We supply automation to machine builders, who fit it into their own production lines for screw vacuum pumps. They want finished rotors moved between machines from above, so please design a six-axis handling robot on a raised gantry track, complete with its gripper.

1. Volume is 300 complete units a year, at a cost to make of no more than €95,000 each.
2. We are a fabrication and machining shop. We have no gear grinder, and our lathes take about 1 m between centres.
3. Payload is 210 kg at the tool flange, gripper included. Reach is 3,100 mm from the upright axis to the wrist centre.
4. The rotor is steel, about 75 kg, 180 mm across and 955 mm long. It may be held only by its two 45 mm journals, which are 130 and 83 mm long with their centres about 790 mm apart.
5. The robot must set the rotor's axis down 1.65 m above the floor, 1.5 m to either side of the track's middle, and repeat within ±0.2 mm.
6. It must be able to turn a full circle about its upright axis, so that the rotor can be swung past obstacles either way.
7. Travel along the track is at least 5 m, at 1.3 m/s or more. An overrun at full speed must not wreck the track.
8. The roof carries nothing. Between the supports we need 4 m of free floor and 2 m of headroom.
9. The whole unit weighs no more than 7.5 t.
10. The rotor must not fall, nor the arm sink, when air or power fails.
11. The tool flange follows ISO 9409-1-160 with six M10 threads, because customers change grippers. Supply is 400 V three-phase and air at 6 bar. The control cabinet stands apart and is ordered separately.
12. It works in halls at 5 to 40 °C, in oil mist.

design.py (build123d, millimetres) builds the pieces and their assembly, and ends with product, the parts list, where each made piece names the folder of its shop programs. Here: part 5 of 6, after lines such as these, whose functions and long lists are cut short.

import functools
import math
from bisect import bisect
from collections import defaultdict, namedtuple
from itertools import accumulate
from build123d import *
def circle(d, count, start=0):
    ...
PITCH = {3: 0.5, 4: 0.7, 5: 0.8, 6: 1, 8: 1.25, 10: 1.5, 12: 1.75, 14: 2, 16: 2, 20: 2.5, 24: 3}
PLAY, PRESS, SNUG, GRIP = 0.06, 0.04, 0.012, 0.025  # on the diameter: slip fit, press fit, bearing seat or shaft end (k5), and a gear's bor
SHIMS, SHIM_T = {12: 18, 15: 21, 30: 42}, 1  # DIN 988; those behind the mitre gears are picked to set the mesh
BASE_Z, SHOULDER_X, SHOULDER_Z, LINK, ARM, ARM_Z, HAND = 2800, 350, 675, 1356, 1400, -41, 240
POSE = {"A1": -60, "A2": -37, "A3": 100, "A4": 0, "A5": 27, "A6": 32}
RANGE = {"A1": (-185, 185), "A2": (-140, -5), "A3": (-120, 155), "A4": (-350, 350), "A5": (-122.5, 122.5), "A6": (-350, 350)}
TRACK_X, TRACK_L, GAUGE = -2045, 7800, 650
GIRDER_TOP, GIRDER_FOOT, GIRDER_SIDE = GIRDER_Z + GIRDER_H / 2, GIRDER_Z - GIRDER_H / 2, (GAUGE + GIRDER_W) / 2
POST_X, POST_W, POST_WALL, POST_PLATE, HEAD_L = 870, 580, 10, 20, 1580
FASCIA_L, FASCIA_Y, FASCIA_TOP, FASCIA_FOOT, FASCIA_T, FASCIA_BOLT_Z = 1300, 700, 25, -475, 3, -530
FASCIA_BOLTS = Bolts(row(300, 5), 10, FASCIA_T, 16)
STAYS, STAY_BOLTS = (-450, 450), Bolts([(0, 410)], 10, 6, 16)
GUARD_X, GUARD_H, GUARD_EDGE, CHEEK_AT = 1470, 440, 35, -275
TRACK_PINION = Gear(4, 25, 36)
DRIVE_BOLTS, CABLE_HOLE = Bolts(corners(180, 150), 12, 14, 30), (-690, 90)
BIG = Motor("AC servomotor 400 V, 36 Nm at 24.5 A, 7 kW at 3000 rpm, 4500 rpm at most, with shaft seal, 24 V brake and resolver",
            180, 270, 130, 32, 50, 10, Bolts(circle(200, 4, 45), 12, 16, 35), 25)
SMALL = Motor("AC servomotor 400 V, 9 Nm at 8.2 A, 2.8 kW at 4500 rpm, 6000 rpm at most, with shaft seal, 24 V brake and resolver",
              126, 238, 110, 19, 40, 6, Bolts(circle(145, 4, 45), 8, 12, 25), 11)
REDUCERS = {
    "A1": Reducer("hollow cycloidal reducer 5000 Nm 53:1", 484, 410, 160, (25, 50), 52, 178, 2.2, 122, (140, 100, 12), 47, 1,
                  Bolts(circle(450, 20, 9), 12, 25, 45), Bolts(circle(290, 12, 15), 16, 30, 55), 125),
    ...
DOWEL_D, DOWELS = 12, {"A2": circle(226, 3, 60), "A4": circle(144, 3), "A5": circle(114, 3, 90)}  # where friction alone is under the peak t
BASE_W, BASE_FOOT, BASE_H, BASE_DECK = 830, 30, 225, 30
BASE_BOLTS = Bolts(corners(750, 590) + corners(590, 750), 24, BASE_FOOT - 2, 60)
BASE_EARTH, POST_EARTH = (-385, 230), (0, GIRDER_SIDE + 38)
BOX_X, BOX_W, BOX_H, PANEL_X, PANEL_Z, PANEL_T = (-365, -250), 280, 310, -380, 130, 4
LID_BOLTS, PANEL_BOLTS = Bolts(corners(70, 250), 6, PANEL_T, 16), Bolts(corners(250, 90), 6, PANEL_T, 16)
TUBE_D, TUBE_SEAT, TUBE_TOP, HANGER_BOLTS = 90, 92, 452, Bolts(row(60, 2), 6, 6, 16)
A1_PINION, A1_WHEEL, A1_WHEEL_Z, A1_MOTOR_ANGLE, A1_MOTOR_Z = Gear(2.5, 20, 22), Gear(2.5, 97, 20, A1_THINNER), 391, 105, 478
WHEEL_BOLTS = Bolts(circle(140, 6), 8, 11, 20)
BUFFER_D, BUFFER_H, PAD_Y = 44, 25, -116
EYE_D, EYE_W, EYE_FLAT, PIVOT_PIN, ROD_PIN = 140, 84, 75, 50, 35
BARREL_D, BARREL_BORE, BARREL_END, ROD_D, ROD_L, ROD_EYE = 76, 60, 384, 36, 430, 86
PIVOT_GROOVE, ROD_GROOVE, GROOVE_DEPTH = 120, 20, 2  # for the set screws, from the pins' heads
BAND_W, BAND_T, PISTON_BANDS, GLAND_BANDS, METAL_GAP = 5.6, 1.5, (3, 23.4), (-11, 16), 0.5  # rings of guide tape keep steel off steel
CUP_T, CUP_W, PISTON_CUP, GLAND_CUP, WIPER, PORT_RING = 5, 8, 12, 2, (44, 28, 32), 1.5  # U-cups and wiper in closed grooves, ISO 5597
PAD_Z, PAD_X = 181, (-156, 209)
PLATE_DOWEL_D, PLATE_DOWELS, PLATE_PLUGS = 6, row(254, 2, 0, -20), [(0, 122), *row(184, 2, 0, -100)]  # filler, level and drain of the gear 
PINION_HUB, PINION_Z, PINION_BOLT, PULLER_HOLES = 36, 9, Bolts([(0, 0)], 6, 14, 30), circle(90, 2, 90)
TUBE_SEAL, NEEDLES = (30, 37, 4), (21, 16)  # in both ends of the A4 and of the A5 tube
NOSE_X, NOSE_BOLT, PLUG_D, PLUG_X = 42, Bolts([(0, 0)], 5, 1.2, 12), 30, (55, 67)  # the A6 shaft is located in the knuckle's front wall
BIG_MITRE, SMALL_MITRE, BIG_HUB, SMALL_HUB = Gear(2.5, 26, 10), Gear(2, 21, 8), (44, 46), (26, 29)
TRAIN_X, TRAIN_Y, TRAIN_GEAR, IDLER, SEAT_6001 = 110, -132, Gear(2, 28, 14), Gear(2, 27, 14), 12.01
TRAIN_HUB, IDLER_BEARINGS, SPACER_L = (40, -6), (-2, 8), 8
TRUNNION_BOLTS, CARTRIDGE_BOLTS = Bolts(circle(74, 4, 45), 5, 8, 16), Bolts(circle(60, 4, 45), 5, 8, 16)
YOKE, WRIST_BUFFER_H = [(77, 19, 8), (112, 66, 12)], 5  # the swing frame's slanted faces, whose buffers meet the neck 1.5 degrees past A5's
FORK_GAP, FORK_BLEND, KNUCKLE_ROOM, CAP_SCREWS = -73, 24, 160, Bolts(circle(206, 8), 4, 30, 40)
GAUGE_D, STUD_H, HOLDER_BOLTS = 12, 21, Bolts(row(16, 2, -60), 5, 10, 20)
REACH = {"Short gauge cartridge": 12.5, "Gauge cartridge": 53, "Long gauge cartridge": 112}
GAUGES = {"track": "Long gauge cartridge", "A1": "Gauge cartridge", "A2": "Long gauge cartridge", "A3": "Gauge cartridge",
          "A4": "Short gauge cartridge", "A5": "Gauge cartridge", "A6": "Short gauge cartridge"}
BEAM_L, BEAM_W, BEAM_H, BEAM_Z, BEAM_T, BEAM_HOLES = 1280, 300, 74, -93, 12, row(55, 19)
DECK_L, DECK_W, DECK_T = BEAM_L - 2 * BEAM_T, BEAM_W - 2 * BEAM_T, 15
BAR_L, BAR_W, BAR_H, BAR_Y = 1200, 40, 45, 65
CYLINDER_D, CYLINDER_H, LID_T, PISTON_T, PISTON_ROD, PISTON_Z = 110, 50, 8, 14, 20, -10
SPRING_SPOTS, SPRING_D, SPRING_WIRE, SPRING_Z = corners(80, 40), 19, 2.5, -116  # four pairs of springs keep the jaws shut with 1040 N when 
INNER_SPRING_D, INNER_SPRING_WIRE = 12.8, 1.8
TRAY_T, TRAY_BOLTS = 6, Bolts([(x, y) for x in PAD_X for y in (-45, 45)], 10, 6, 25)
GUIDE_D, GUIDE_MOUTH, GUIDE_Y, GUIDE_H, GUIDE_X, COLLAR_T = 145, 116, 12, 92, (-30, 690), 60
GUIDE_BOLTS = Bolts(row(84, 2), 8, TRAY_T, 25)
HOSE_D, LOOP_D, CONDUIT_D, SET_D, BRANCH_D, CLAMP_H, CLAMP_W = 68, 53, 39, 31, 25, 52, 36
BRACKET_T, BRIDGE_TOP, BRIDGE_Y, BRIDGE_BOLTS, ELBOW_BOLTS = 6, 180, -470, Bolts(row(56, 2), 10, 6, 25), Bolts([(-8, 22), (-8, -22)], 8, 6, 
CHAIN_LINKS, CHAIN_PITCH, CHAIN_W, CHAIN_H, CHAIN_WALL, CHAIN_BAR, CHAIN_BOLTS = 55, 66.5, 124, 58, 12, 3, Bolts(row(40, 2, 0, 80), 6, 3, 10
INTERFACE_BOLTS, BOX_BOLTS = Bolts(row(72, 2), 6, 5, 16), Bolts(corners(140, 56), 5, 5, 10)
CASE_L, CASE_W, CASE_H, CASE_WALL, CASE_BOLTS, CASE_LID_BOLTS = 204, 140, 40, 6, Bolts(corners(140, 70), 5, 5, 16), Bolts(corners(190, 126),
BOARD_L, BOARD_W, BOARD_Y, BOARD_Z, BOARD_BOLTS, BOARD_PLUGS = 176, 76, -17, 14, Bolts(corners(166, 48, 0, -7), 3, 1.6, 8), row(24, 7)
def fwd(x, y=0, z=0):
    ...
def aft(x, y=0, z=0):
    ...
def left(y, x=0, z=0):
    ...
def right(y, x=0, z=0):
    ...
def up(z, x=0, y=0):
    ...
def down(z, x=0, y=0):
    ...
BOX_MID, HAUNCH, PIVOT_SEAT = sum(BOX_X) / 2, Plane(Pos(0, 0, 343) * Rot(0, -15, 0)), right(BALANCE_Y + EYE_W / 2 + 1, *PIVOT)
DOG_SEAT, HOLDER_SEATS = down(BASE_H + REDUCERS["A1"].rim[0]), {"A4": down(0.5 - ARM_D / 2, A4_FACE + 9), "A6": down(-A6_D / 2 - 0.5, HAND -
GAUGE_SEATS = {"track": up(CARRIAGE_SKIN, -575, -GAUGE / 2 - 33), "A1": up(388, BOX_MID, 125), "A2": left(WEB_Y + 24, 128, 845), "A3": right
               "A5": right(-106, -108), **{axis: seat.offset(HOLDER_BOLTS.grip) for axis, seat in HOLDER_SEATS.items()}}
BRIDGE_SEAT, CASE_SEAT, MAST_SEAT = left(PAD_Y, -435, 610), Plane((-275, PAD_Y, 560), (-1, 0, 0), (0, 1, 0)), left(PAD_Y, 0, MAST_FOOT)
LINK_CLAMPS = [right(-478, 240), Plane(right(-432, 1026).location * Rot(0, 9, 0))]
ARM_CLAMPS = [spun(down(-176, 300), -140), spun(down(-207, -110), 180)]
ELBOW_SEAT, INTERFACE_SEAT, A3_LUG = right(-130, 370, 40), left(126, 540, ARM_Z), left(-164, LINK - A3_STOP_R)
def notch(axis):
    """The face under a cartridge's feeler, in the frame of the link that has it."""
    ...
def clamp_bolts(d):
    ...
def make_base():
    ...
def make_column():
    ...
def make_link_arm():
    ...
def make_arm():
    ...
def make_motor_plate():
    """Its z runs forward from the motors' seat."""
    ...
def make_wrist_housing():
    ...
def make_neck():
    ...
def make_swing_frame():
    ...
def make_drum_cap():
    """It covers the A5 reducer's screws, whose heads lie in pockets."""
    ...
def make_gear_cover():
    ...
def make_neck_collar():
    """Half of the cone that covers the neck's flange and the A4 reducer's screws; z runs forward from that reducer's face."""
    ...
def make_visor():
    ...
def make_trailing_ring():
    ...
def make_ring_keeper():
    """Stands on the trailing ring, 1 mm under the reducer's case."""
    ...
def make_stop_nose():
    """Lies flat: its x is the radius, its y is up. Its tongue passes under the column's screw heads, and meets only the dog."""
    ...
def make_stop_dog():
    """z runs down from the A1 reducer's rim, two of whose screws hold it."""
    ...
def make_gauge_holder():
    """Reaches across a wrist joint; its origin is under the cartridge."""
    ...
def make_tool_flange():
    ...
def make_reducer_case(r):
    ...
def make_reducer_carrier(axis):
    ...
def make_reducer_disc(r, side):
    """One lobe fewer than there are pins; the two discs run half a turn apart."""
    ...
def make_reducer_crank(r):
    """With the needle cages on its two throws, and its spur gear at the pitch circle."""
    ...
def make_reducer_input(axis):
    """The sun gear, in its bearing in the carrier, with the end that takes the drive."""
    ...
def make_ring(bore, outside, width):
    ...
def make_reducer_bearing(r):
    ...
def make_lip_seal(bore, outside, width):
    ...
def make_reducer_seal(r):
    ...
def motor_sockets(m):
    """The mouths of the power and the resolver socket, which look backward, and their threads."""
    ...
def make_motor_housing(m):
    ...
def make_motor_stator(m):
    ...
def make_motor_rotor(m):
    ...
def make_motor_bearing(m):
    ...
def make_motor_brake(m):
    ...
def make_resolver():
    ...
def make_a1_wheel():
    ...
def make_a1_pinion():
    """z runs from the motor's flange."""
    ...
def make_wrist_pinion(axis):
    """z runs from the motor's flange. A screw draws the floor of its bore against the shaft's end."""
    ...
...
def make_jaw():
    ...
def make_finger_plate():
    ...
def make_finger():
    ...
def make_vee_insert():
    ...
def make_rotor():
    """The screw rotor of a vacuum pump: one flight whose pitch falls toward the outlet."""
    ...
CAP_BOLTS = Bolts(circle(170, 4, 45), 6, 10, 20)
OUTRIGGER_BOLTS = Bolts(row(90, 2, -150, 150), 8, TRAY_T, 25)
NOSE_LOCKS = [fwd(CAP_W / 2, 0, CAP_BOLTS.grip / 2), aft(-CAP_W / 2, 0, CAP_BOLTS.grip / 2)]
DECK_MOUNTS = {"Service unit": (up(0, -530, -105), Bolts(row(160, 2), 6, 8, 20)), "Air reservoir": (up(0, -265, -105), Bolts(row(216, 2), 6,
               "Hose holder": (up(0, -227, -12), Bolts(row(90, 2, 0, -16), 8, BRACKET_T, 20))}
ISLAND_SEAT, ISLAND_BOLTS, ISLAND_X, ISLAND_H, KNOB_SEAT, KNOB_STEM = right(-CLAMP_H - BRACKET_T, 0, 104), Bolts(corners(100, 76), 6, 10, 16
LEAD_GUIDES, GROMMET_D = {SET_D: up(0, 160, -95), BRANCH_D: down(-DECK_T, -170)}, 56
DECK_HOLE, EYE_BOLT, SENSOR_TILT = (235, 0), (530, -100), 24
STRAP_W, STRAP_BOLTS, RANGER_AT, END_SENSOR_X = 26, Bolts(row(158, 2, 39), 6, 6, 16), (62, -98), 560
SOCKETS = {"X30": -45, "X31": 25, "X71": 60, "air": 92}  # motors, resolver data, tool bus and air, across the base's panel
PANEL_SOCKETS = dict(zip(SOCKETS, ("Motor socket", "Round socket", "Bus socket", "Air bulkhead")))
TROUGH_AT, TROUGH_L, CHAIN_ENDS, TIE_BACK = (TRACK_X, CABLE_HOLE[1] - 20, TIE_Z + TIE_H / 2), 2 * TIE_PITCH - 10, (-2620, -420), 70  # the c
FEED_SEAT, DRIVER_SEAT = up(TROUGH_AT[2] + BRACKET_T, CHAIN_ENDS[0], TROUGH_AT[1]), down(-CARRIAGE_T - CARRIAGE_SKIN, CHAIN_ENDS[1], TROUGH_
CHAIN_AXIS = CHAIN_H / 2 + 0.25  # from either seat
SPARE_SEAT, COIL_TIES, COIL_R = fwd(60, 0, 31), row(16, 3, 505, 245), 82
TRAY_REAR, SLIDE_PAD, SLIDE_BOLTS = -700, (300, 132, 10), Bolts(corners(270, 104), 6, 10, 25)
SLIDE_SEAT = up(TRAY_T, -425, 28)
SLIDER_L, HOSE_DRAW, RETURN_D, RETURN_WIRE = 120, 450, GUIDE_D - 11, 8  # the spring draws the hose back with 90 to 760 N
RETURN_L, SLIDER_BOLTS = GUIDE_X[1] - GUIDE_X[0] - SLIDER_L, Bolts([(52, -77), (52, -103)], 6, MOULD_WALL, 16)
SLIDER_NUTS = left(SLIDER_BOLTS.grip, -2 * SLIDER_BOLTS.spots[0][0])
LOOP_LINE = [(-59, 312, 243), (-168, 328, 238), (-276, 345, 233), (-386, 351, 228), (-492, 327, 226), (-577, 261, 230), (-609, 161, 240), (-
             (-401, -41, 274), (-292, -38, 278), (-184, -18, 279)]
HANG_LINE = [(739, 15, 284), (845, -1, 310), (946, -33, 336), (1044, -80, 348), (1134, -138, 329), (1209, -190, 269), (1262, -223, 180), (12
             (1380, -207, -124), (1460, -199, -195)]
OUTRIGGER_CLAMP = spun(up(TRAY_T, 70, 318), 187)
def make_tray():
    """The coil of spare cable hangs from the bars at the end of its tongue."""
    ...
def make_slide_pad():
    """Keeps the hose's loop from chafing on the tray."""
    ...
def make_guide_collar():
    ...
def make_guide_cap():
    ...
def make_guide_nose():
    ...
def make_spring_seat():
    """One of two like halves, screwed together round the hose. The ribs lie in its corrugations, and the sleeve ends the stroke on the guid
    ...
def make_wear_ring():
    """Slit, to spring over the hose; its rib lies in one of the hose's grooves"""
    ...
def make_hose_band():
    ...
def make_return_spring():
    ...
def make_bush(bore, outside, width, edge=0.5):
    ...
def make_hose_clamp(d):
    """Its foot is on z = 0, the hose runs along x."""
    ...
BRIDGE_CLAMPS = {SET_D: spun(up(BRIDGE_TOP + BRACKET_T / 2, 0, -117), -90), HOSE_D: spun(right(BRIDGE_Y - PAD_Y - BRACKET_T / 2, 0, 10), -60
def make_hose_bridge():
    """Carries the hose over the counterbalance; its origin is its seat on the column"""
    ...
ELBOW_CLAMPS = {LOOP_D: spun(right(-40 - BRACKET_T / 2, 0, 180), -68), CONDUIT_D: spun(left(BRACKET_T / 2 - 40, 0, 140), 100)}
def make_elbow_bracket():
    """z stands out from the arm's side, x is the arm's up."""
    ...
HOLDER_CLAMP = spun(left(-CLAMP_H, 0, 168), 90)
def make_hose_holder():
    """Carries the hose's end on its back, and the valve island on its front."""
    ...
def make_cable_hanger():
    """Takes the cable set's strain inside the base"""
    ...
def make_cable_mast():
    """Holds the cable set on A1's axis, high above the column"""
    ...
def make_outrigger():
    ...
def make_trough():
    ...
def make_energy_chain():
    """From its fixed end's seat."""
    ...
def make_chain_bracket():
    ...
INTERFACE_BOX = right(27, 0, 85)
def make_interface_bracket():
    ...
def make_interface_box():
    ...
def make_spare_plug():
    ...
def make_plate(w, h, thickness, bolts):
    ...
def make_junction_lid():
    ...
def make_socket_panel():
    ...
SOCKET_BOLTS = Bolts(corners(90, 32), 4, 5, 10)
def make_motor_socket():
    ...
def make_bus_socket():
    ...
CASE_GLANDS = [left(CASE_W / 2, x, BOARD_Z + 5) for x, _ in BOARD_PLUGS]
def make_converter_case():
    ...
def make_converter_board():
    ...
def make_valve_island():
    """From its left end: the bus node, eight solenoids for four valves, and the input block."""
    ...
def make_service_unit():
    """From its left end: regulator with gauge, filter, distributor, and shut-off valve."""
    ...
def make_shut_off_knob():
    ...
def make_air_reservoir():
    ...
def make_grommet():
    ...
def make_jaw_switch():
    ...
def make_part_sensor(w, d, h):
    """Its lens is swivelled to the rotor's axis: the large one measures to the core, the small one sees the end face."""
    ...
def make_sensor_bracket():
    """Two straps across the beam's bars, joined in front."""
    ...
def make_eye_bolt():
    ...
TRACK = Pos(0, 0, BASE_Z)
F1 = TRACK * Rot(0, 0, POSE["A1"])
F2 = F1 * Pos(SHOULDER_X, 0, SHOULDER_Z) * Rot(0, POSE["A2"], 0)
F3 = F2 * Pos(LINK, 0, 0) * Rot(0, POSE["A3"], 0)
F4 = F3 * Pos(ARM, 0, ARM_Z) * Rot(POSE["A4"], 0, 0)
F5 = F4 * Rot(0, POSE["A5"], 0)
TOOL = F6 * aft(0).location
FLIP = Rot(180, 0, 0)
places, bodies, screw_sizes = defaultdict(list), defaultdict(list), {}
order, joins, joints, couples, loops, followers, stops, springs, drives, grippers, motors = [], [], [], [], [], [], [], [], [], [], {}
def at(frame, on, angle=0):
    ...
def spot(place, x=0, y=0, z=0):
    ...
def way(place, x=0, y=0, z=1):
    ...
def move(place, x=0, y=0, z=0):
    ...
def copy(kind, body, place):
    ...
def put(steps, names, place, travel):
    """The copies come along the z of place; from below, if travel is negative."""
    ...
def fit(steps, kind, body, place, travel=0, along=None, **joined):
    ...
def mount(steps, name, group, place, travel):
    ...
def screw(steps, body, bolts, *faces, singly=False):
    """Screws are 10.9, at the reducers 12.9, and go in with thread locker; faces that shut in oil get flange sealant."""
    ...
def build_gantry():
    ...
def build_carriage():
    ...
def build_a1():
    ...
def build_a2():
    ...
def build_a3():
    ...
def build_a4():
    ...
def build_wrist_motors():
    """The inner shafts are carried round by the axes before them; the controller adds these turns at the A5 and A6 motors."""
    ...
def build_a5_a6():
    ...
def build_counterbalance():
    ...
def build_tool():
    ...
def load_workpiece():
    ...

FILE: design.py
def build_hose_pack():
    steps, tray = [], at(F3, up(PAD_Z))
    axis = lambda x: at(F3, fwd(x, GUIDE_Y, PAD_Z + TRAY_T + GUIDE_H))
    fit(steps, "Tray", "arm", tray)
    collars = [axis(GUIDE_X[0] + COLLAR_T) * Rot(0, 180, 0), axis(GUIDE_X[1] - COLLAR_T)]
    for collar in collars:
        fit(steps, "Guide collar", "arm", collar, 30, tray)
        screw(steps, "arm", GUIDE_BOLTS, at(collar, right(-GUIDE_H, 0, COLLAR_T / 2)))
    bolt_on("Slide pad", "arm", at(tray, SLIDE_SEAT), SLIDE_BOLTS, steps)
    put(steps, [copy("Lock nut M6", "arm", at(tray, SLIDE_SEAT) * Pos(x, y, -TRAY_T) * FLIP) for x, y in SLIDE_BOLTS.spots], tray, -16)
    mount(order, "tray", steps, tray, 40)
    screw(order, "arm", TRAY_BOLTS, tray)
    fit(order, "Guide cap", "arm", collars[0] * Pos(0, 0, COLLAR_T), 30)
    screw(order, "arm", CAP_BOLTS, collars[0] * Pos(0, 0, COLLAR_T))
    fit(order, "Guide tube", "arm", axis(GUIDE_X[0]), 750)
    slider, halves = [], [axis(GUIDE_X[0]) * Rot(0, 0, angle) for angle in (0, 180)]
    for half in halves:
        seat = fit(slider, "Spring seat", "spring seat", half, 70, at(half, left(0)))
    for half in halves:
        put(slider, [copy("Lock nut M6", "spring seat", at(half, SLIDER_NUTS) * Pos(x, y)) for x, y in SLIDER_BOLTS.spots], at(half, SLIDER_NUTS), 50)
    for half in halves:
        screw(slider, "spring seat", SLIDER_BOLTS, at(half, left(0)))
    mount(order, "spring seat", slider, halves[0], 750)
    holds["seat"] = {"by": seat, "at": spot(halves[0], z=0.75 * SLIDER_L), "along": way(halves[0])}
    joints.append({"name": "hose draw", "type": "slide", "on": "arm", "moves": "spring seat", "at": spot(halves[0]), "axis": way(halves[0]), "range": [0, HOSE_DRAW]})
    stops.extend({"joint": "hose draw", "at": end, "between": [seat, stop]} for end, stop in ((0, "Guide cap-1"), (HOSE_DRAW, "Guide nose-1")))
    spring = axis(GUIDE_X[0] + SLIDER_L)
    springs.append({"copy": fit(order, "Return spring", "arm", spring, 750), "from": ["spring seat", spot(spring)], "to": ["arm", spot(spring, z=RETURN_L)]})
    fit(order, "Guide cap", "arm", collars[1] * Pos(0, 0, COLLAR_T), 30)
    screw(order, "arm", CAP_BOLTS, collars[1] * Pos(0, 0, COLLAR_T))
    fit(order, "Guide nose", "arm", collars[1] * Pos(0, 0, COLLAR_T), 30)
    for seat in NOSE_LOCKS:
        fit(order, "Set screw M5x20", "arm", at(collars[1] * Pos(0, 0, COLLAR_T), seat.offset(-GROOVE_DEPTH)), 30)


def build_fascias():
    guard = Plane((GUARD_X, FASCIA_T / 2 - FASCIA_Y, FASCIA_TOP + GUARD_H / 2), (0, 0, 1), (0, 1, 0))
    for angle in (180, 0):
        for x in FASCIAS:
            steps, panel = [], TRACK * Pos(TRACK_X + x, 0, 0) * Rot(0, 0, angle)
            sheet, stays = fit(steps, "Fascia", "gantry", panel), [panel * Pos(u, 0) for u in STAYS]
            for stay in stays:
                fit(steps, "Fascia stay", "gantry", stay, 200, weld=sheet)
            if angle and x == FASCIAS[-1]:
                fit(steps, "End guard", "gantry", at(TRACK, guard), 120, TRACK, weld=sheet)
            mount(order, f"{sheet} with stays", steps, at(panel, left(0)), 450)
            screw(order, "gantry", FASCIA_BOLTS, at(panel, left(GIRDER_SIDE, 0, FASCIA_BOLT_Z)))
            screw(order, "gantry", STAY_BOLTS, *(stay * Pos(0, 0, GIRDER_TOP) for stay in stays))
            if x == FASCIAS[-2]:  # these lie under the carriage's edge
                order[-1] = {"put": order[-1]["put"], "path": [[0, 0, 20], move(panel, y=120), [0, 0, 200]]}


holds, ringed_hose = {}, []


def clamp(name, d, body, place, steps=order):
    piece = fit(steps, {HOSE_D: "Hose clamp", LOOP_D: "Loop clamp", CONDUIT_D: "Conduit clamp", SET_D: "Cable clamp", BRANCH_D: "Branch clamp"}[d], body, place, 20)
    screw(steps, body, clamp_bolts(d), place, singly=True)
    holds[name] = {"by": piece, "at": spot(place, z=CLAMP_H), "along": way(place, 1, 0, 0)}


def bolt_on(kind, body, place, bolts, steps=order):
    fit(steps, kind, body, place, 30)
    screw(steps, body, bolts, place)


PANEL = at(TRACK, aft(PANEL_X, 0, PANEL_Z))
DECK, INTERFACE = TOOL * Pos(0, 0, BEAM_Z), at(at(F3, INTERFACE_SEAT), INTERFACE_BOX)
EARTHS = {"carriage": TRACK * Pos(*BASE_EARTH, BASE_BOLTS.grip), "gantry": Pos(POST_X, 0) * Pos(*POST_EARTH, POST_PLATE)}
SERVICE, RESERVOIR, HOLDER = (at(DECK, seat) for seat, _ in DECK_MOUNTS.values())
ISLAND = at(HOLDER, ISLAND_SEAT)


def build_gauges():
    links = {"track": ("carriage", TRACK), "A1": ("column", F1), "A2": ("column", F1), "A3": ("link arm", F2),
             "A4": ("arm", F3 * Pos(ARM, 0, ARM_Z)), "A5": ("swing frame", F5), "A6": ("swing frame", F5)}
    for axis, body, frame in (("A1", "carriage", TRACK), ("A4", "neck", F4)):
        fit(order, "Gauge stud", body, at(frame, notch(axis).offset(-STUD_H)), 15)
    for axis, (body, frame) in links.items():
        if axis in HOLDER_SEATS:
            bolt_on("Gauge holder", body, at(frame, HOLDER_SEATS[axis]), HOLDER_BOLTS)
        fit(order, GAUGES[axis], body, at(frame, GAUGE_SEATS[axis]), REACH[GAUGES[axis]] + 2)


def build_electrics():
    for body, seat in EARTHS.items():
        fit(order, "Earth stud", body, seat, 20)

    case = at(F1, CASE_SEAT)
    bolt_on("Converter case", "column", case, CASE_BOLTS)
    bolt_on("Converter board", "column", case * Pos(0, BOARD_Y, BOARD_Z), BOARD_BOLTS)
    for k, seat in enumerate(CASE_GLANDS, 1):
        gland = at(case, seat)
        holds[f"gland {k}"] = {"by": fit(order, "Cable gland", "column", gland, 20), "at": spot(gland, z=8), "along": way(gland)}
    bridge = F1 * Pos(BRIDGE_SEAT.origin)
    fit(order, "Hose bridge", "column", bridge, 300)
    screw(order, "column", BRIDGE_BOLTS, at(F1, BRIDGE_SEAT))
    for name, (d, seat) in zip(("bridge", "shoulder"), BRIDGE_CLAMPS.items()):
        clamp(name, d, "column", at(bridge, seat))
    for name, seat in zip(("link foot", "link head"), LINK_CLAMPS):
        clamp(name, HOSE_D, "link arm", at(F2, seat))

    elbow = at(F3, ELBOW_SEAT, 90) * Pos(24, 0, 0)
    fit(order, "Elbow bracket", "arm", elbow, 30)
    screw(order, "arm", ELBOW_BOLTS, at(F3, ELBOW_SEAT))
    for name, (d, seat) in zip(("elbow hose", "elbow set"), ELBOW_CLAMPS.items()):
        clamp(name, d, "arm", at(elbow, seat))
    for name, d, seat in zip(("under arm", "arm rear"), (SET_D, BRANCH_D), ARM_CLAMPS):
        clamp(name, d, "arm", at(F3, seat))
    bolt_on("Interface bracket", "arm", at(F3, INTERFACE_SEAT), INTERFACE_BOLTS)
    bolt_on("Interface box", "arm", INTERFACE, BOX_BOLTS)
    fit(order, "Spare plug", "arm", at(INTERFACE, SPARE_SEAT), 20)
    outrigger = at(F3, up(PAD_Z + TRAY_T))
    bolt_on("Outrigger", "arm", outrigger, OUTRIGGER_BOLTS)
    for x, y in OUTRIGGER_BOLTS.spots:
        fit(order, "Lock nut M8", "arm", at(outrigger, down(-TRAY_T, x, y)), 16)
    clamp("outrigger", HOSE_D, "arm", at(outrigger, OUTRIGGER_CLAMP))

    clamp("flange", HOSE_D, "tool", at(HOLDER, HOLDER_CLAMP))
    fit(order, "Eye bolt", "tool", DECK * Pos(*EYE_BOLT), 30)
    bars, straps = -DECK_T - BAR_H, -DECK_T - BAR_H - STRAP_BOLTS.grip
    fit(order, "Sensor bracket", "tool", at(DECK, up(straps)), -30)
    screw(order, "tool", STRAP_BOLTS, *(at(DECK, down(bars, 0, s * BAR_Y)) for s in (1, -1)))
    fit(order, "Distance sensor", "tool", at(DECK, down(straps, *RANGER_AT), 50), 30)
    fit(order, "Part sensor", "tool", at(DECK, down(bars, END_SENSOR_X, BAR_Y), -30), 80)


def stations(line):
    """The inner points of a line on the arm, each with its z along the line."""
    return [at(F3, Plane(here, z_dir=Vector(following) - Vector(before))) for before, here, following in zip(line, line[1:], line[2:])]


def build_wear_rings():
    """Rings and band are beads on the wrist hose, and swing with it."""
    loop, hang = ([["arm", place] for place in stations(line)] for line in (LOOP_LINE, HANG_LINE))
    beads = [("Hose band", "hose band", loop[2], left(0)), *(("Wear ring", f"wear ring {k}", station, right(0)) for k, station in enumerate(hang[-6:], 1))]
    for kind, body, station, side in beads:
        station[0], place = body, station[1]
        fit(order, kind, body, place, 100, at(F3, side))
        joints.append({"name": body, "type": "ball", "on": "arm", "moves": body, "at": spot(place), "axis": way(place), "slack": True})
    start, seat, end = ([body, holds[name]["at"], holds[name]["along"]] for body, name in zip(("arm", "spring seat", "tool"), WRIST_HOLDS))
    loop, hang = ([[body, spot(place), way(place)] for body, place in line] for line in (loop, hang))
    ringed_hose.extend([start, *loop, seat, *hang, end])


def build_lids():
    panel = []
    fit(panel, "Socket panel", "carriage", PANEL)
    for x, kind in zip(SOCKETS.values(), PANEL_SOCKETS.values()):
        fit(panel, kind, "carriage", PANEL * Pos(x, 0, PANEL_T), 30)
        if kind != "Motor socket":
            fit(panel, "Socket nut", "carriage", at(PANEL, down(0, x)), 12)
    screw(panel, "carriage", SOCKET_BOLTS, PANEL * Pos(SOCKETS["X30"], 0, PANEL_T))
    mount(order, "socket panel", panel, PANEL, 30)
    screw(order, "carriage", PANEL_BOLTS, PANEL)
    bolt_on("Converter lid", "column", at(F1, CASE_SEAT.offset(CASE_H)), CASE_LID_BOLTS)
    bolt_on("Junction lid", "carriage", at(TRACK, up(BOX_H, BOX_MID)), LID_BOLTS)

# The cabinet (400 V three-phase, 13.5 kVA) stands apart. It holds the seven amplifiers, the brake outputs and the two-channel stop circuit, which
# takes the torque off all drives and lets the brakes fall, also when its safety-rated monitoring finds the track above 1.4 m/s. From it, along the track:
#   motor power, 0 to 400 V:  at the rated torques A2 24 A, A3 21 A and track 19 A on 10 mm2, A1 15 A on 6 mm2, by M40 plugs;
#                             A4 to A6 7 A each on 1.5 mm2, by M23 plugs; 2.5 times that for a second at most; by X30 (the track's directly)
#   brakes, 24 V:             1 A each, on two more cores of the motor's cable
#   converter, 24 V, 0.3 A:   by X31, with the RS-485 data pair; the board feeds six resolvers and winding sensors from its own 5 V
#   tool, 24 V, 1 A:          by X71, with the fieldbus pair, to the valve island, which feeds two jaw switches and two part sensors
#   earth:                    10 mm2 to the studs on the base and on the post's foot, and a core to each motor, by the plugs' own leading earth contacts
#   air, 6 bar:               by the bulkhead to the service unit, the reservoir and the valve island; check valves on the grippers, and their springs, keep the grip if the air fails
RESOLVER_CORES = (("EXCP", "red"), ("EXCN", "blue"), ("SINP", "yellow"), ("SINN", "green"), ("COSP", "pink"), ("COSN", "grey"), ("TEMP", "white"))
MOTOR_FEEDS = {"A1": (15, 6), "A2": (24, 10), "A3": (21, 10), "A4": (7, 1.5), "A5": (7, 1.5), "A6": (7, 1.5), "track": (19, 10)}  # A and mm2
SENSOR_PINS = "134"  # 24 V, 0 V and signal on an M8 plug, IEC 61076-2-104


def power_cores(axis):
    """Net, pin at X30, pin at the motor, section, colour and current."""
    (amps, size), k = MOTOR_FEEDS[axis], list(MOTOR_FEEDS).index(axis)
    cores = zip(("U", "V", "W", "BRAKE", "BRAKE0"), "UVW+-" if motors[axis][0] is BIG else "12645", ("black", "brown", "grey", "white", "blue"))
    return [*((f"{axis}_{net}", str(5 * k + n), pin, size if n < 4 else 0.75, colour, amps if n < 4 else 1) for n, (net, pin, colour) in enumerate(cores, 1)),
            ("PE", f"PE{k + 1}", "PE", size, "green-yellow", 0)]


def power_cable(axis):
    """From the cabinet through the energy chain."""
    cores, direct = power_cores(axis), axis == "track"
    return {"kind": f"6x{cores[0][3]} screened chain cable", "d": {1.5: 10, 6: 14.5, 10: 17.5}[cores[0][3]], "from": "cabinet", "to": "track power" if direct else "X30",
            "cores": [[net, None, at_motor if direct else at_base, f"{colour} {size} mm2", amps] for net, at_base, at_motor, size, colour, amps in cores]}


def power_wires(axis):
    """In the robot they are single fine-stranded wires, which bear 550 degrees of twist a metre; the signals beside them are screened."""
    return [[net, f"X30.{at_base}", f"{axis} power.{at_motor}", f"{size} mm2 {colour} flex 600 V", amps] for net, at_base, at_motor, size, colour, amps in power_cores(axis)]


def signal_cable(start, end, d, cores, amps=0.05, pins="12345678"):
    return {"kind": f"{len(cores)}x0.25 screened torsion robot cable", "d": d, "from": start, "to": end,
            "cores": [[net, pin, pin, colour, amps] for pin, (net, colour) in zip(pins, cores)]}


def resolver_cable(axis, start):
    return signal_cable(start, f"{axis} resolver", 6, [(f"{axis}_{net}", colour) for net, colour in RESOLVER_CORES] + [("GND", "brown")])


def data_cable(start, end):
    return signal_cable(start, end, 6, [("+24V", "brown"), ("GND", "blue"), ("RS485_A", "white"), ("RS485_B", "black")], 0.3)


def bus_cable(start, end):
    return signal_cable(start, end, 6, [("TOOL_24V", "brown 0.75 mm2"), ("BUS_H", "white"), ("TOOL_0V", "blue 0.75 mm2"), ("BUS_L", "black")], 1)


def air_hose(start, end, colour="blue"):
    return {"kind": f"{colour} PU hose 8x5", "d": 8, "from": start, "to": end}


def port(piece, by, place, x=0, y=0, z=0, out=(0, 0, 1), **more):
    return {"on": piece, "by": by, "at": spot(place, x, y, z), "out": way(place, *out), **more}


def motor_ends(axis):
    m, place, names = motors[axis]
    angled = {"exit": way(place, 0, 1, 0)} if axis in ("track", "A2", "A3") else {}
    return {f"{axis} {use}": port(names[0], f"M{d} {poles}", place, *mouth, fitted_in_place=True, keyed=f"marked {axis}", **angled)
            for (use, poles), (*mouth, d) in zip((("power", 6), ("resolver", 12)), motor_sockets(m))}


def earth_end(body, out):
    return port(f"Earth stud-{list(EARTHS).index(body) + 1}", "ring M8", EARTHS[body], z=8, out=out, row=[0, 0, 1])


def points(frame, *spots):
    return [spot(frame, *p) for p in spots]


def held(*names):
    return {name: holds[name] for name in names}


def covered(cover, *via, **more):
    return {"via": list(via), "cover": cover, **more}


HOSE, SET, WRIST_HOLDS = "conduit 52", "conduit 29", ("outrigger", "seat", "flange")


def track_harness():
    plugs = {"X30": ("heavy-duty 36", 28, {"amps": 40}), "X31": ("M23 12", 20, {"keyed": "insert turned 20 degrees"}), "X71": ("M12 4", 20, {}), "air": ("fitting", 20, {})}
    feed, driver = (spot(at(TRACK, seat), -TIE_BACK, 0, CHAIN_AXIS) for seat in (FEED_SEAT, DRIVER_SEAT))
    return {"name": "Track", "after": "Junction lid-1",
            "ends": {"cabinet": {"by": "open", "at": feed, "out": [1, 0, 0]}, "earth": earth_end("carriage", (-1, 0, 0)), **motor_ends("track"),
                     **{name: port(PANEL_SOCKETS[name] + "-1", by, PANEL, SOCKETS[name], 0, PANEL_T + z, row=way(PANEL, 1, 0, 0), **more) for name, (by, z, more) in plugs.items()}},
            "holds": {"driver": {"tie": "Energy chain-1", "at": driver, "along": [1, 0, 0]}, "fan": {"at": spot(TRACK, CABLE_HOLE[0], TROUGH_AT[1], 20), "along": [0, 0, 1]}},
            "runs": [{"via": ["cabinet", CHAIN_LINKS * CHAIN_PITCH + 2 * TIE_BACK, "driver"], "chain": True},
                     covered("ties", "driver", 250, *points(TRACK, (-580, TROUGH_AT[1], -84)), "fan"), covered("sleeve", "fan", 305, "X30"),
                     ["fan", 285, "X31"], ["fan", 305, "X71"], ["fan", 340, "air"], ["fan", 375, "earth"],
                     *(["fan", length, *points(TRACK, (x, -60, z - 60), (x, -400, z)), f"track {use}"] for use, length, x, z in (("power", 1010, -630, 310), ("resolver", 955, -700, 290)))],
            "wires": [["PE", "cabinet.PE", "earth.1", "10 mm2 green-yellow flex"]],
            "cables": [*map(power_cable, MOTOR_FEEDS), resolver_cable("track", "cabinet"), data_cable("cabinet", "X31"), bus_cable("cabinet", "X71"), air_hose("cabinet", "air")]}


def to_motor(hold, axis, power, resolver, *through):
    return covered("sleeve", hold, power, *through, f"{axis} power"), [hold, resolver, *through, f"{axis} resolver"]


def interface_ends(z):
    return {"box bus": port("Interface box-1", "M12 4", INTERFACE, -60, 16, z, (-1, 0, 0), fitted_in_place=True, keyed="pins in, sockets out"),
            "box air": port("Interface box-1", "fitting", INTERFACE, -60, -16, z, (-1, 0, 0))}


def robot_harness():
    axes = list(RANGE)
    backs = {name: port(f"{kind}-1", "fitting" if name == "air" else "solder", PANEL, SOCKETS[name], 0, PANEL_T - 12, (0, 0, -1)) for name, kind in PANEL_SOCKETS.items()}
    pins = dict.fromkeys(core[1] for axis in axes for core in power_cores(axis))
    backs["X30"]["pins"] = {pin: spot(PANEL, SOCKETS["X30"] + 6.4 * (k // 3 - 5.5), 10 * (k % 3 - 1), PANEL_T - 12) for k, pin in enumerate(pins)}
    case = at(F1, CASE_SEAT)
    return {"name": "Robot", "after": "Part sensor-1",
            "ends": {**backs, **{name: end for axis in axes for name, end in motor_ends(axis).items()}, **interface_ends(20),
                     **{f"J{k}": {"board": "Converter board-1", "ref": f"J{k}", "fitted_in_place": True, "keyed": "each behind its own gland"} for k in range(1, 8)}},
            "holds": {**{name: hold for name, hold in holds.items() if name not in WRIST_HOLDS}, "converter": {"at": spot(case, 0, 220, BOARD_Z + 5), "along": way(case, 0, -1, 0)}},
            "runs": [covered("ties", "X30", 245, "base"), *([name, 260, "base"] for name in ("X31", "X71", "air")),
                     covered("sleeve", "base", 960, *points(F1, (0, 0, 200), (0, 0, 450)), "column"), covered("sleeve", "column", 530, *points(F1, (-135, -50, 1020)), "converter"),
                     *(["converter", round(math.hypot(145, 1.2 * x)), f"gland {k}", 56, f"J{k}"] for k, (x, _) in enumerate(BOARD_PLUGS, 1)),
                     *to_motor("column", "A1", 435, 445, *points(F1, (-80, 60, 1000))), *to_motor("column", "A2", 610, 650, *points(F1, (150, 110, 1030))),
                     covered("sleeve", "column", 800, *points(F1, (-150, 20, 1050), (-400, -40, 900)), "bridge", 484, "shoulder"),
                     covered(HOSE, "shoulder", 1250, *points(F1, (-150, -530, 420), (100, -530, 490)), "link foot", 798, "link head"),
                     covered("conduit 40", "link head", 890, *points(F3, (215, -578, 25)), "elbow hose"),
                     covered(SET, "link head", 790, *points(F3, (140, -545, 45)), "elbow set"),
                     covered("sleeve", "elbow set", 485, *points(F3, (365, -165, -60), (360, -110, -210)), "under arm", 440, "arm rear"),
                     *to_motor("under arm", "A3", 510, 540),
                     *to_motor("arm rear", "A4", 590, 595, *points(F3, (-450, 40, -280))), *to_motor("arm rear", "A5", 660, 610, *points(F3, (-450, 170, -120))),
                     *to_motor("arm rear", "A6", 630, 650, *points(F3, (-450, -140, -130))),
                     *(["elbow hose", 785, *points(F3, (x, -170, -60), (x, 0, -195), (400, 170, -130)), end] for x, end in ((490, "box bus"), (475, "box air")))],
            "wires": [wire for axis in axes for wire in power_wires(axis)],
            "cables": [*(resolver_cable(axis, f"J{k}") for k, axis in enumerate(axes, 2)),
                       data_cable("X31", "J1"), bus_cable("X71", "box bus"), air_hose("air", "box air")]}


def wrist_harness():
    """The spare length hangs in a coil beside the arm."""
    # The controller bars those pairs of A5 and A6 at which the beam would meet the arm
    hung = [F3 * Pos(x, y, PAD_Z - 6) * Rot(0, 90 - POSE["A2"] - POSE["A3"], 0) for x, y in COIL_TIES]
    ties = {f"turn {k}": {"tie": "Tray-1", "at": spot(place), "along": way(place, 0, -1, 0)} for k, place in enumerate(hung)}
    turn = lambda place: points(place, (COIL_R, -COIL_R, 0), (2 * COIL_R, 0, 0), (COIL_R, COIL_R, 0))
    coil = [v for k in (1, 2) for v in (round(2 * math.pi * COIL_R), *turn(hung[k]), f"turn {k}")]
    return {"name": "Wrist", "after": "Part sensor-1",
            "ends": {**interface_ends(44), "bus": port("Valve island-1", "M12 4", ISLAND, -108, 0, 0, (0, 0, -1), fitted_in_place=True),
                     "supply": port("Service unit-1", "fitting", SERVICE, -52, 22, 32, (0, 1, 0))},
            "holds": {**held(*WRIST_HOLDS), **ties, "coil": {"at": spot(F3, 360, 215, 50), "along": way(F3, 0, 0, -1)}},
            "runs": [["box bus", 120, "coil"], ["box air", 155, "coil"], covered("ties", "outrigger", 465, *points(F3, (330, 300, 200)), "turn 0", *coil, 240, "coil"),
                     covered(HOSE, "outrigger", 1580, *points(F3, *LOOP_LINE), "seat", 1820, *points(F3, *HANG_LINE), "flange"),
                     ["flange", 185, "bus"], ["flange", 460, "supply"]],
            "cables": [bus_cable("box bus", "bus"), air_hose("box air", "supply", "black")]}


def tool_harnesses():
    """Four hoses and four leads pass in front of the adapter, and through the deck beside it."""
    lines = [("Island air", port("Service unit-1", "fitting", SERVICE, 52, 0, 58), port("Valve island-1", "fitting", ISLAND, ISLAND_X[0] + 1, 0, 42, (-1, 0, 0)), [140]),
             ("Reservoir air", port("Service unit-1", "fitting", SERVICE, 72, 0, 32, (1, 0, 0)), port("Air reservoir-1", "fitting", RESERVOIR, -100, 0, 32, (-1, 0, 0)), [96])]
    upper, lower = (at(DECK, seat) * Pos(0, 0, CLAMP_H) for seat in LEAD_GUIDES.values())
    lanes = circle(13, 4, 45) + circle(23, 4)  # where each lies in the upper guide and the grommet
    guided = {0: (-4.5, 2), 1: (4.5, 2), 4: (0, -6)}  # and those to the far gripper in the lower guide
    sensors = [("Jaw switch", 0, (0, 0, 20)), ("Jaw switch", 1, (0, 0, 20)), ("Distance sensor", 0, (27, 0, 14, (1, 0, 0))), ("Part sensor", 0, (-18, 0, 10, (-1, 0, 0)))]
    for k, ((u, v), length) in enumerate(zip(lanes, (1250, 1275, 715, 735, 1235, 810, 885, 940))):
        run = [length, *points(DECK, (10, -128 + u, 62 + v)), *points(upper, *((s * CLAMP_W, u, v) for s in (-1, 1))),
               *points(DECK * Pos(*DECK_HOLE), (20 - u, -55, 95 + v), (-1.4 * u, 1.4 * v, 50), (-1.4 * u, 1.4 * v, -20))]
        if k in guided:
            run += points(DECK, (120, 10 * k - 20, -38), (-50, 10 * k - 20, -38)) + points(lower, *((s * CLAMP_W, *guided[k]) for s in (1, -1)))
        if k < 4:
            outlet = port("Valve island-1", "fitting", ISLAND, ISLAND_X[1] - 34 + 22 * (k // 2), -29, 18 + 22 * (k % 2), (0, -1, 0))
            run[1:1] = points(DECK, (-70, -100 - 22 * (k % 2), 24 + 12 * (k // 2)))
            lines.append((f"Gripper air {k + 1}", outlet, port(f"Air fitting-{k + 1}", "fitting", places["Air fitting"][k], z=20), run))
        else:
            kind, n, mouth = sensors[k - 4]
            socket = port("Valve island-1", "M8 3", ISLAND, ISLAND_X[1] - 14, 14 * (k - 5.5), ISLAND_H, keyed="numbered", exit=way(ISLAND, 1, 0, 0))
            lines.append((f"{kind} lead {n + 1}", socket, port(f"{kind}-{n + 1}", "lead", places[kind][n], *mouth), run))
    return [{"name": name, "after": "Cable clamp-3" if "air" in name else "Part sensor-1", "ends": {"island": a, "far": b}, "runs": [["island", *run, "far"]],
             "cables": [air_hose("island", "far") if "air" in name else signal_cable("island", "far", 4, [("TOOL_24V", "brown"), ("TOOL_0V", "blue"), (name, "black")], pins=SENSOR_PINS)]}
            for name, a, b, run in lines]


def harnesses():
    track = track_harness()
    pin = 0
    for cable in track["cables"]:  # the cabinet's terminals are numbered through
        for core in cable.get("cores", []):
            pin += 1
            core[1] = str(pin)
    earth = {"name": "Gantry earth", "ends": {"stud": earth_end("gantry", (0, 1, 0)), "building": {"by": "open", "at": spot(EARTHS["gantry"], y=250, z=-10), "out": [0, -1, 0]}},
             "runs": [["stud", 250, "building"]], "wires": [["PE", "stud.1", "building.1", "10 mm2 green-yellow"]]}
    return [track, earth, robot_harness(), wrist_harness(), *tool_harnesses()]


ORANGE, BLACK, WHITE, GRAPHITE = "#f4511e paint", "black paint", "#e6e8e8 paint", "#3c3e46 paint"
PLASTIC, BLACKENED, ANODISED = "black plastic", "blackened steel", "#24262b satin"
IRON, CAST_STEEL, CAST_ALLOY, ALLOY = "ductile iron", "cast steel", "aluminium A356", "aluminium 6061-T6"
STEEL, SHEET, SHAFT_STEEL, GEAR_STEEL = "structural steel S355", "mild steel S235", "alloy steel 42CrMo4", "case-hardening steel 16MnCr5"
SHAFTING = "hardened shaft steel"  # needles and seal lips run on it
SERVICE_UNIT = "air service unit 10 bar: regulator with gauge, filter, shut-off valve and distributor"
CHAIN = f"energy chain 52 x 100, R 180, {CHAIN_LINKS} links, with end brackets"


def made(name, material, finish):
    return {name: {"folder": name.lower().replace(" ", "_"), "material": material, "finish": finish}}


def bought(label, finish, material="steel", **more):
    return {"bought": label, "finish": finish, "material": material, **more}


def stud(d, length, pitch=None):
    return [{"male": True, "d": d, "pitch": pitch or PITCH[d], "from": [0, 0, 0], "to": [0, 0, -length]}]


def tapped_holes(on, bolts, depth, pitch=None):
    return [{"male": False, "d": bolts.d, "pitch": pitch or PITCH[bolts.d], "from": spot(on.location, x, y), "to": spot(on.location, x, y, -depth)} for x, y in bolts.spots]


def motor_pieces(size, m):
    shares = {"housing": (0.27, BLACK), "stator": (0.38, "copper"), "rotor": (0.22, "steel"), "bearing": (0.01, "steel"), "brake": (0.1, "steel"), "resolver": (0.01, "copper")}
    parts = {part: bought(m.label, finish, grams=round(1000 * m.kg * share)) for part, (share, finish) in shares.items()}
    if m is SMALL:
        parts["rotor"]["threads"] = tapped_holes(down(-m.reach), PINION_BOLT, 19)
    return {f"{size} {part}": entry for part, entry in parts.items()}


def reducer_pieces(axis, r):
    shares = {"case": 0.27, "carrier": 0.41, "input gear": 0.008 if axis in ("A2", "A6") else 0.025, "seal": 0.002, "bearing": 0.025, "crank": 0.03, "disc A": 0.079, "disc B": 0.079}
    parts = {part: bought(r.label, "steel", grams=round(1000 * r.kg * share)) for part, share in shares.items()}
    parts["case"]["finish"] = {"A1": BLACK, "A2": ORANGE, "A3": ORANGE, "A4": GRAPHITE, "A6": ORANGE}.get(axis, "steel")
    parts["seal"].update(finish="black rubber", material="rubber FKM")
    if r.carrier.spots:
        parts["carrier"]["threads"] = tapped_holes(down(0), r.carrier, r.carrier.length - r.carrier.grip + 3)
    if axis == "A1":
        parts["input gear"]["threads"] = tapped_holes(up(A1_WHEEL_Z - BASE_H), WHEEL_BOLTS, 10)
    if axis == "A5":
        parts["case"]["threads"] = tapped_holes(up(r.rim[1]), CAP_SCREWS, 14)
    if axis == "A2":
        parts["case"]["threads"] = tapped_holes(up(r.rim[1]), r.case, r.rim[1] - r.rim[0])
    return {f"{axis} reducer {part}": entry for part, entry in parts.items()}


def placed(kind, piece):
    return [place * piece for place in places[kind]]


if __name__ == "__main__":
    for build in (build_gantry, build_carriage, build_a1, build_a2, build_a3, build_a4, build_wrist_motors, build_a5_a6, build_counterbalance,
                  build_gauges, build_tool, build_hose_pack, build_electrics, build_wear_rings, build_lids, build_fascias, load_workpiece):
        build()

    assembly = Compound(children=[
        *placed("Post foot", make_post_foot()),  # Post foot
        *placed("Post side", make_post_side()),  # Post side
        *placed("Post face", make_post_face()),  # Post face
        *placed("Post head", make_post_head()),  # Post head
        *placed("Gusset", make_gusset()),  # Gusset
        *placed("Front girder", make_girder(-1)),  # Front girder
        *placed("Rear girder", make_girder(1)),  # Rear girder
        *placed("Cross tie", make_cross_tie()),  # Cross tie
        *placed("Rail seat", make_rail_seat()),  # Rail seat
        *placed("Rack seat", make_rack_seat()),  # Rack seat
        *placed("Stop plate", make_stop_plate(False)),  # Stop plate
        *placed("Stop wall", make_stop_plate(True)),  # Stop wall
        *placed("Stop rib", make_stop_rib()),  # Stop rib
        *placed("Stop cheek", make_stop_cheek()),  # Stop cheek
        *placed("Fascia", make_fascia()),  # Fascia
        *placed("End guard", make_end_guard()),  # End guard
        *placed("Carriage", make_carriage()),  # Carriage
        *placed("Jack block", make_jack_block()),  # Jack block
        *placed("Track pinion", make_spur_gear(TRACK_PINION, 40 - GRIP, 12)),  # Track pinion
        *placed("Base", make_base()),  # Base
        *placed("Rotating column", make_column()),  # Rotating column
        *placed("Link arm", make_link_arm()),  # Link arm
        *placed("Arm", make_arm()),  # Arm
        *placed("Motor plate", make_motor_plate()),  # Motor plate
        *placed("Wrist housing", make_wrist_housing()),  # Wrist housing
        *placed("Neck", make_neck()),  # Neck
        *placed("Swing frame", make_swing_frame()),  # Swing frame
        *placed("Drum cap", make_drum_cap()),  # Drum cap
        *placed("Gear cover", make_gear_cover()),  # Gear cover
        *placed("Neck collar", make_neck_collar()),  # Neck collar
        *placed("Visor", make_visor()),  # Visor
        *placed("Tool flange", make_tool_flange()),  # Tool flange
        *placed("Cable tube", make_cable_tube()),  # Cable tube
        *placed("Trailing ring", make_trailing_ring()),  # Trailing ring
        *placed("Stop nose", make_stop_nose()),  # Stop nose
        *placed("Ring keeper", make_ring_keeper()),  # Ring keeper
        *placed("Stop dog", make_stop_dog()),  # Stop dog
        *placed("Gauge holder", make_gauge_holder()),  # Gauge holder
        *placed("A1 wheel", make_a1_wheel()),  # A1 wheel
        *placed("A1 pinion", make_a1_pinion()),  # A1 pinion
        *placed("A4 pinion", make_wrist_pinion("A4")),  # A4 pinion
        *placed("A5 pinion", make_wrist_pinion("A5")),  # A5 pinion
        *placed("A6 pinion", make_wrist_pinion("A6")),  # A6 pinion
        *placed("A4 wheel", make_rear_wheel("A4")),  # A4 wheel
        *placed("A5 wheel", make_rear_wheel("A5")),  # A5 wheel
        *placed("A6 wheel", make_rear_wheel("A6")),  # A6 wheel
        *placed("A4 drive shaft", make_drive_shaft("A4")),  # A4 drive shaft
        *placed("A5 drive shaft", make_drive_shaft("A5")),  # A5 drive shaft
        *placed("A6 drive shaft", make_drive_shaft("A6")),  # A6 drive shaft
        *placed("Cross shaft", make_cross_shaft()),  # Cross shaft
        *placed("Trunnion", make_cartridge(60, TRUNNION_BOLTS, 55 + SNUG)),  # Trunnion
        *placed("Cartridge", make_cartridge(48, CARTRIDGE_BOLTS)),  # Cartridge
        *placed("Train gear", make_spur_gear(TRAIN_GEAR, 15, collar=TRAIN_HUB)),  # Train gear
        *placed("Idler", make_idler()),  # Idler
        *placed("Idler pin", make_idler_pin()),  # Idler pin
        *placed("Bearing plug", make_bearing_plug()),  # Bearing plug
        *placed("Gear spacer", make_bush(15.1, SHIMS[15], SPACER_L, 0.3)),  # Gear spacer
        *placed("Pinion sleeve", make_pinion_sleeve()),  # Pinion sleeve
        *placed("Cylinder eye", make_cylinder_eye()),  # Cylinder eye
        *placed("Barrel", make_barrel()),  # Barrel
        *placed("Manifold", make_manifold()),  # Manifold
        *placed("Gland", make_gland()),  # Gland
        *placed("Piston rod", make_piston_rod()),  # Piston rod
        *placed("Pivot bush", make_pivot_bush()),  # Pivot bush
        *placed("Pivot pin", make_pin(PIVOT_PIN, 155, 70, PIVOT_GROOVE)),  # Pivot pin
        *placed("Rod pin", make_pin(ROD_PIN, 98, 50, ROD_GROOVE)),  # Rod pin
        *placed("Tool adapter", make_tool_adapter()),  # Tool adapter
        *placed("Beam deck", make_beam_deck()),  # Beam deck
        *placed("Beam side", make_beam_side()),  # Beam side
        *placed("Beam end", make_beam_end()),  # Beam end
        *placed("Beam bar", make_beam_bar()),  # Beam bar
        *placed("Saddle", make_saddle()),  # Saddle
        *placed("Gripper body", make_gripper_body()),  # Gripper body
        *placed("Cylinder lid", make_cylinder_lid()),  # Cylinder lid
        *placed("Gripper piston", make_gripper_piston()),  # Gripper piston
        *placed("Grip spring", make_grip_spring(SPRING_D, SPRING_WIRE)),  # Grip spring
        *placed("Inner grip spring", make_grip_spring(INNER_SPRING_D, INNER_SPRING_WIRE)),  # Inner grip spring
        *placed("Wedge", make_wedge()),  # Wedge
        *placed("Jaw", make_jaw()),  # Jaw
        *placed("Finger plate", make_finger_plate()),  # Finger plate
        *placed("Finger", make_finger()),  # Finger
        *placed("Vee insert", make_vee_insert()),  # Vee insert
        *placed("Tray", make_tray()),  # Tray
        *placed("Slide pad", make_slide_pad()),  # Slide pad
        *placed("Guide collar", make_guide_collar()),  # Guide collar
        *placed("Guide tube", make_ring(GUIDE_D - 8, GUIDE_D, GUIDE_X[1] - GUIDE_X[0])),  # Guide tube
        *placed("Hose bridge", make_hose_bridge()),  # Hose bridge
        *placed("Elbow bracket", make_elbow_bracket()),  # Elbow bracket
        *placed("Cable hanger", make_cable_hanger()),  # Cable hanger
        *placed("Cable mast", make_cable_mast()),  # Cable mast
        *placed("Interface bracket", make_interface_bracket()),  # Interface bracket
        *placed("Hose holder", make_hose_holder()),  # Hose holder
        *placed("Sensor bracket", make_sensor_bracket()),  # Sensor bracket
        *placed("Outrigger", make_outrigger()),  # Outrigger
        *placed("Cable trough", make_trough()),  # Cable trough
        *placed("Socket panel", make_socket_panel()),  # Socket panel
        *placed("Junction lid", make_junction_lid()),  # Junction lid
        *placed("Converter case", make_converter_case()),  # Converter case
        *placed("Converter lid", make_plate(CASE_L, CASE_W, CASE_LID_BOLTS.grip, CASE_LID_BOLTS)),  # Converter lid
        *placed("Converter board", make_converter_board()),  # Converter board
        *placed("Guide cap", make_guide_cap()),  # Guide cap
        *placed("Guide nose", make_guide_nose()),  # Guide nose
        *placed("Spring seat", make_spring_seat()),  # Spring seat
        *placed("Return spring", make_return_spring()),  # Return spring
        *placed("Nut bar", make_nut_bar()),  # Nut bar
        *placed("Fascia stay", make_fascia_stay()),  # Fascia stay
        *placed("A5 steady", make_steady("A5")),  # A5 steady
        *placed("A6 steady", make_steady("A6")),  # A6 steady
        *placed("Hose clamp", make_hose_clamp(HOSE_D)),  # Hose clamp
        *placed("Wear ring", make_wear_ring()),  # Wear ring
        *placed("Hose band", make_hose_band()),  # Hose band
        *placed("Energy chain", make_energy_chain()),  # Energy chain
        *placed("Chain bracket", make_chain_bracket()),  # Chain bracket
        *placed("Conduit clamp", make_hose_clamp(CONDUIT_D)),  # Conduit clamp
        *placed("Loop clamp", make_hose_clamp(LOOP_D)),  # Loop clamp
        *placed("Cable clamp", make_hose_clamp(SET_D)),  # Cable clamp
        *placed("Branch clamp", make_hose_clamp(BRANCH_D)),  # Branch clamp
        *placed("Interface box", make_interface_box()),  # Interface box
        *placed("Spare plug", make_spare_plug()),  # Spare plug
        *placed("Motor socket", make_motor_socket()),  # Motor socket
        *placed("Round socket", make_studded(26, 20, 20, 12, 1)),  # Round socket
        *placed("Bus socket", make_bus_socket()),  # Bus socket
        *placed("Air bulkhead", make_studded(24, 20, 20, 12, 1, hole=5)),  # Air bulkhead
        *placed("Gauge cartridge", make_gauge_cartridge(REACH["Gauge cartridge"])),  # Gauge cartridge
        *placed("Short gauge cartridge", make_gauge_cartridge(REACH["Short gauge cartridge"])),  # Short gauge cartridge
        *placed("Long gauge cartridge", make_gauge_cartridge(REACH["Long gauge cartridge"])),  # Long gauge cartridge
        *placed("Gauge stud", make_gauge_stud()),  # Gauge stud
        *placed("Cable gland", make_studded(17, 16, 12, 6, 3, hole=6.2)),  # Cable gland
        *placed("Valve island", make_valve_island()),  # Valve island
        *placed("Service unit", make_service_unit()),  # Service unit
        *placed("Air reservoir", make_air_reservoir()),  # Air reservoir
        *placed("Shut-off knob", make_shut_off_knob()),  # Shut-off knob
        *placed("Eye bolt", make_eye_bolt()),  # Eye bolt
        *placed("Part sensor", make_part_sensor(36, 30, 34)),  # Part sensor
        *placed("Distance sensor", make_part_sensor(54, 34, 44)),  # Distance sensor
        *placed("Track buffer", make_track_buffer()),  # Track buffer
        *placed("Rail", make_rail()),  # Rail
        *placed("Guide block", make_guide_block()),  # Guide block
        *placed("Rack", make_rack()),  # Rack
        *placed("Track gearbox", make_track_gearbox()),  # Track gearbox
        *placed("Gearbox input", make_gearbox_input()),  # Gearbox input
        *placed("Gearbox output", make_gearbox_output()),  # Gearbox output
        *placed("Tube seal", make_lip_seal(TUBE_D, 110, 12)),  # Tube seal
        *placed("Buffer", make_studded(BUFFER_D, BUFFER_H, 10, 15)),  # Buffer
        *placed("Wrist buffer", make_studded(BUFFER_D, WRIST_BUFFER_H, 8, 9)),  # Wrist buffer
        *placed("Oil plug", make_studded(21, 4, 16, 12, 1, 8)),  # Oil plug
        *placed("Pressure gauge", make_studded(40, 26, 16, 12, 4)),  # Pressure gauge
        *placed("Fill coupling", make_studded(22, 32, 16, 12, 3)),  # Fill coupling
        *placed("Rupture disc", make_studded(24, 14, 16, 12, 1, 8)),  # Rupture disc
        *placed("Key", make_key("Key")),  # Key
        *placed("Long key", make_key("Long key")),  # Long key
        *placed("End washer", make_ring(5.3, 15, NOSE_BOLT.grip)),  # End washer
        *placed("Shim 12", make_ring(12.1, SHIMS[12], SHIM_T)),  # Shim 12
        *placed("Shim 15", make_ring(15.1, SHIMS[15], SHIM_T)),  # Shim 15
        *placed("Shim 30", make_ring(30.1, SHIMS[30], SHIM_T)),  # Shim 30
        *placed("Circlip 12", make_circlip(12)),  # Circlip 12
        *placed("Circlip 15", make_circlip(15)),  # Circlip 15
        *placed("Circlip 30", make_circlip(30)),  # Circlip 30
        *placed("Circlip 45", make_circlip(45)),  # Circlip 45
        *placed("Needle bearing", make_ring(15.03, NEEDLES[0] + PRESS, NEEDLES[1])),  # Needle bearing
        *placed("Large mitre gear", make_mitre_gear(BIG_MITRE, 30 - GRIP, BIG_HUB)),  # Large mitre gear
        *placed("Small mitre gear", make_mitre_gear(SMALL_MITRE, 15 - GRIP, SMALL_HUB)),  # Small mitre gear
        *placed("Cylinder seal", make_o_ring(BARREL_BORE - 5, 3)),  # Cylinder seal
        *placed("Rod seal", make_u_cup(ROD_D, ROD_D + 2 * CUP_T, CUP_W - 0.5)),  # Rod seal
        *placed("Piston cup", make_u_cup(BARREL_BORE - 2 * CUP_T, BARREL_BORE, CUP_W - 0.5)),  # Piston cup
        *placed("Wiper", make_u_cup(ROD_D, WIPER[0], WIPER[2] - WIPER[1])),  # Wiper
        *placed("Piston guide ring", make_guide_band(BARREL_BORE - 2 * BAND_T, BARREL_BORE - PLAY)),  # Piston guide ring
        *placed("Rod guide ring", make_guide_band(ROD_D, ROD_D + 2 * BAND_T)),  # Rod guide ring
        *placed("Rod eye", make_rod_eye()),  # Rod eye
        *placed("Accumulator", make_accumulator()),  # Accumulator
        *placed("Jaw pin", make_ring(0, 10 + SNUG, 36)),  # Jaw pin
        *placed("Dowel 6", make_dowel(PLATE_DOWEL_D)),  # Dowel 6
        *placed("Diamond pin", make_diamond_pin(PLATE_DOWEL_D)),  # Diamond pin
        *placed("Dowel 12", make_spring_dowel(DOWEL_D)),  # Dowel 12
        *placed("Flange dowel", make_ring(0, 10, 24)),  # Flange dowel
        *placed("Piston seal", make_o_ring(CYLINDER_D - 5, 3)),  # Piston seal
        *placed("Lid seal", make_o_ring(CYLINDER_D + 7, 2)),  # Lid seal
        *placed("Air fitting", make_studded(15, 20, 10, 6, 1, hole=4)),  # Air fitting
        *placed("Grip valve", make_grip_valve()),  # Grip valve
        *placed("Jaw switch", make_jaw_switch()),  # Jaw switch

        *placed("Pump rotor", make_rotor()),  # Pump rotor
        *placed("Switch nut", make_nut(12, 18, 6)),  # Switch nut
        *placed("Jack nut", make_nut(12, 18, 6)),  # Jack nut
        *placed("Lock nut M8", make_nut(8, 13, 6.8, 2.4)),  # Lock nut M8
        *placed("Lock nut M6", make_nut(6, 10, 5.2, 1.8)),  # Lock nut M6
        *placed("Socket nut", make_nut(20, 24, 4)),  # Socket nut
        *placed("Earth stud", make_earth_stud()),  # Earth stud
        *placed("Set screw M8x12", make_set_screw(8, 12)),  # Set screw M8x12
        *placed("Set screw M5x20", make_set_screw(5, 20)),  # Set screw M5x20
        *placed("Taper plug M16", make_set_screw(16, 10)),  # Taper plug M16
        *placed("Taper plug M10", make_set_screw(10, 8)),  # Taper plug M10
        *placed("A3 input seal", make_lip_seal(48, 62, 8)),  # A3 input seal
        *placed("A4 input seal", make_lip_seal(45, 65, 8)),  # A4 input seal
        *placed("Trunnion seal", make_lip_seal(55, 72, 8)),  # Trunnion seal
        *placed("Sleeve seal", make_lip_seal(30, 55, 7)),  # Sleeve seal
        *placed("Inner shaft seal", make_lip_seal(*TUBE_SEAL)),  # Inner shaft seal
        *placed("Bulkhead seal", make_lip_seal(45, 62, 7)),  # Bulkhead seal
        *placed("Gripper rod seal", make_lip_seal(PISTON_ROD, 28, 5)),  # Gripper rod seal
        *placed("Sealing washer", make_ring(8.2, 14, 1)),  # Sealing washer
        *placed("Port ring 16", make_ring(16.2, 22, PORT_RING)),  # Port ring 16
        *placed("Port ring 20", make_ring(20.2, 26, PORT_RING)),  # Port ring 20
        *placed("Grommet", make_grommet()),  # Grommet
        *placed("Grease nipple", make_studded(8, 10, 6, 6)),  # Grease nipple
        *placed("Large motor housing", make_motor_housing(BIG)),  # Large motor housing
        *placed("Large motor stator", make_motor_stator(BIG)),  # Large motor stator
        *placed("Large motor rotor", make_motor_rotor(BIG)),  # Large motor rotor
        *placed("Large motor bearing", make_motor_bearing(BIG)),  # Large motor bearing
        *placed("Large motor brake", make_motor_brake(BIG)),  # Large motor brake
        *placed("Large motor resolver", make_resolver()),  # Large motor resolver
        *placed("Wrist motor housing", make_motor_housing(SMALL)),  # Wrist motor housing
        *placed("Wrist motor stator", make_motor_stator(SMALL)),  # Wrist motor stator
        *placed("Wrist motor rotor", make_motor_rotor(SMALL)),  # Wrist motor rotor
        *placed("Wrist motor bearing", make_motor_bearing(SMALL)),  # Wrist motor bearing
        *placed("Wrist motor brake", make_motor_brake(SMALL)),  # Wrist motor brake
        *placed("Wrist motor resolver", make_resolver()),  # Wrist motor resolver
        *placed("A1 reducer case", make_reducer_case(REDUCERS["A1"])),  # A1 reducer case
        *placed("A1 reducer carrier", make_reducer_carrier("A1")),  # A1 reducer carrier
        *placed("A1 reducer seal", make_reducer_seal(REDUCERS["A1"])),  # A1 reducer seal
        *placed("A1 reducer bearing", make_reducer_bearing(REDUCERS["A1"])),  # A1 reducer bearing
        *placed("A1 reducer crank", make_reducer_crank(REDUCERS["A1"])),  # A1 reducer crank
        *placed("A1 reducer input gear", make_reducer_input("A1")),  # A1 reducer input gear
        *placed("A1 reducer disc A", make_reducer_disc(REDUCERS["A1"], 1)),  # A1 reducer disc A
        *placed("A1 reducer disc B", make_reducer_disc(REDUCERS["A1"], -1)),  # A1 reducer disc B
        *placed("A2 reducer case", make_reducer_case(REDUCERS["A2"])),  # A2 reducer case
        *placed("A2 reducer carrier", make_reducer_carrier("A2")),  # A2 reducer carrier
        *placed("A2 reducer seal", make_reducer_seal(REDUCERS["A2"])),  # A2 reducer seal
        *placed("A2 reducer bearing", make_reducer_bearing(REDUCERS["A2"])),  # A2 reducer bearing
        *placed("A2 reducer crank", make_reducer_crank(REDUCERS["A2"])),  # A2 reducer crank
        *placed("A2 reducer input gear", make_reducer_input("A2")),  # A2 reducer input gear
        *placed("A2 reducer disc A", make_reducer_disc(REDUCERS["A2"], 1)),  # A2 reducer disc A
        *placed("A2 reducer disc B", make_reducer_disc(REDUCERS["A2"], -1)),  # A2 reducer disc B
        *placed("A3 reducer case", make_reducer_case(REDUCERS["A3"])),  # A3 reducer case
        *placed("A3 reducer carrier", make_reducer_carrier("A3")),  # A3 reducer carrier
        *placed("A3 reducer seal", make_reducer_seal(REDUCERS["A3"])),  # A3 reducer seal
        *placed("A3 reducer bearing", make_reducer_bearing(REDUCERS["A3"])),  # A3 reducer bearing
        *placed("A3 reducer crank", make_reducer_crank(REDUCERS["A3"])),  # A3 reducer crank
        *placed("A3 reducer input gear", make_reducer_input("A3")),  # A3 reducer input gear
        *placed("A3 reducer disc A", make_reducer_disc(REDUCERS["A3"], 1)),  # A3 reducer disc A
        *placed("A3 reducer disc B", make_reducer_disc(REDUCERS["A3"], -1)),  # A3 reducer disc B
        *placed("A4 reducer case", make_reducer_case(REDUCERS["A4"])),  # A4 reducer case
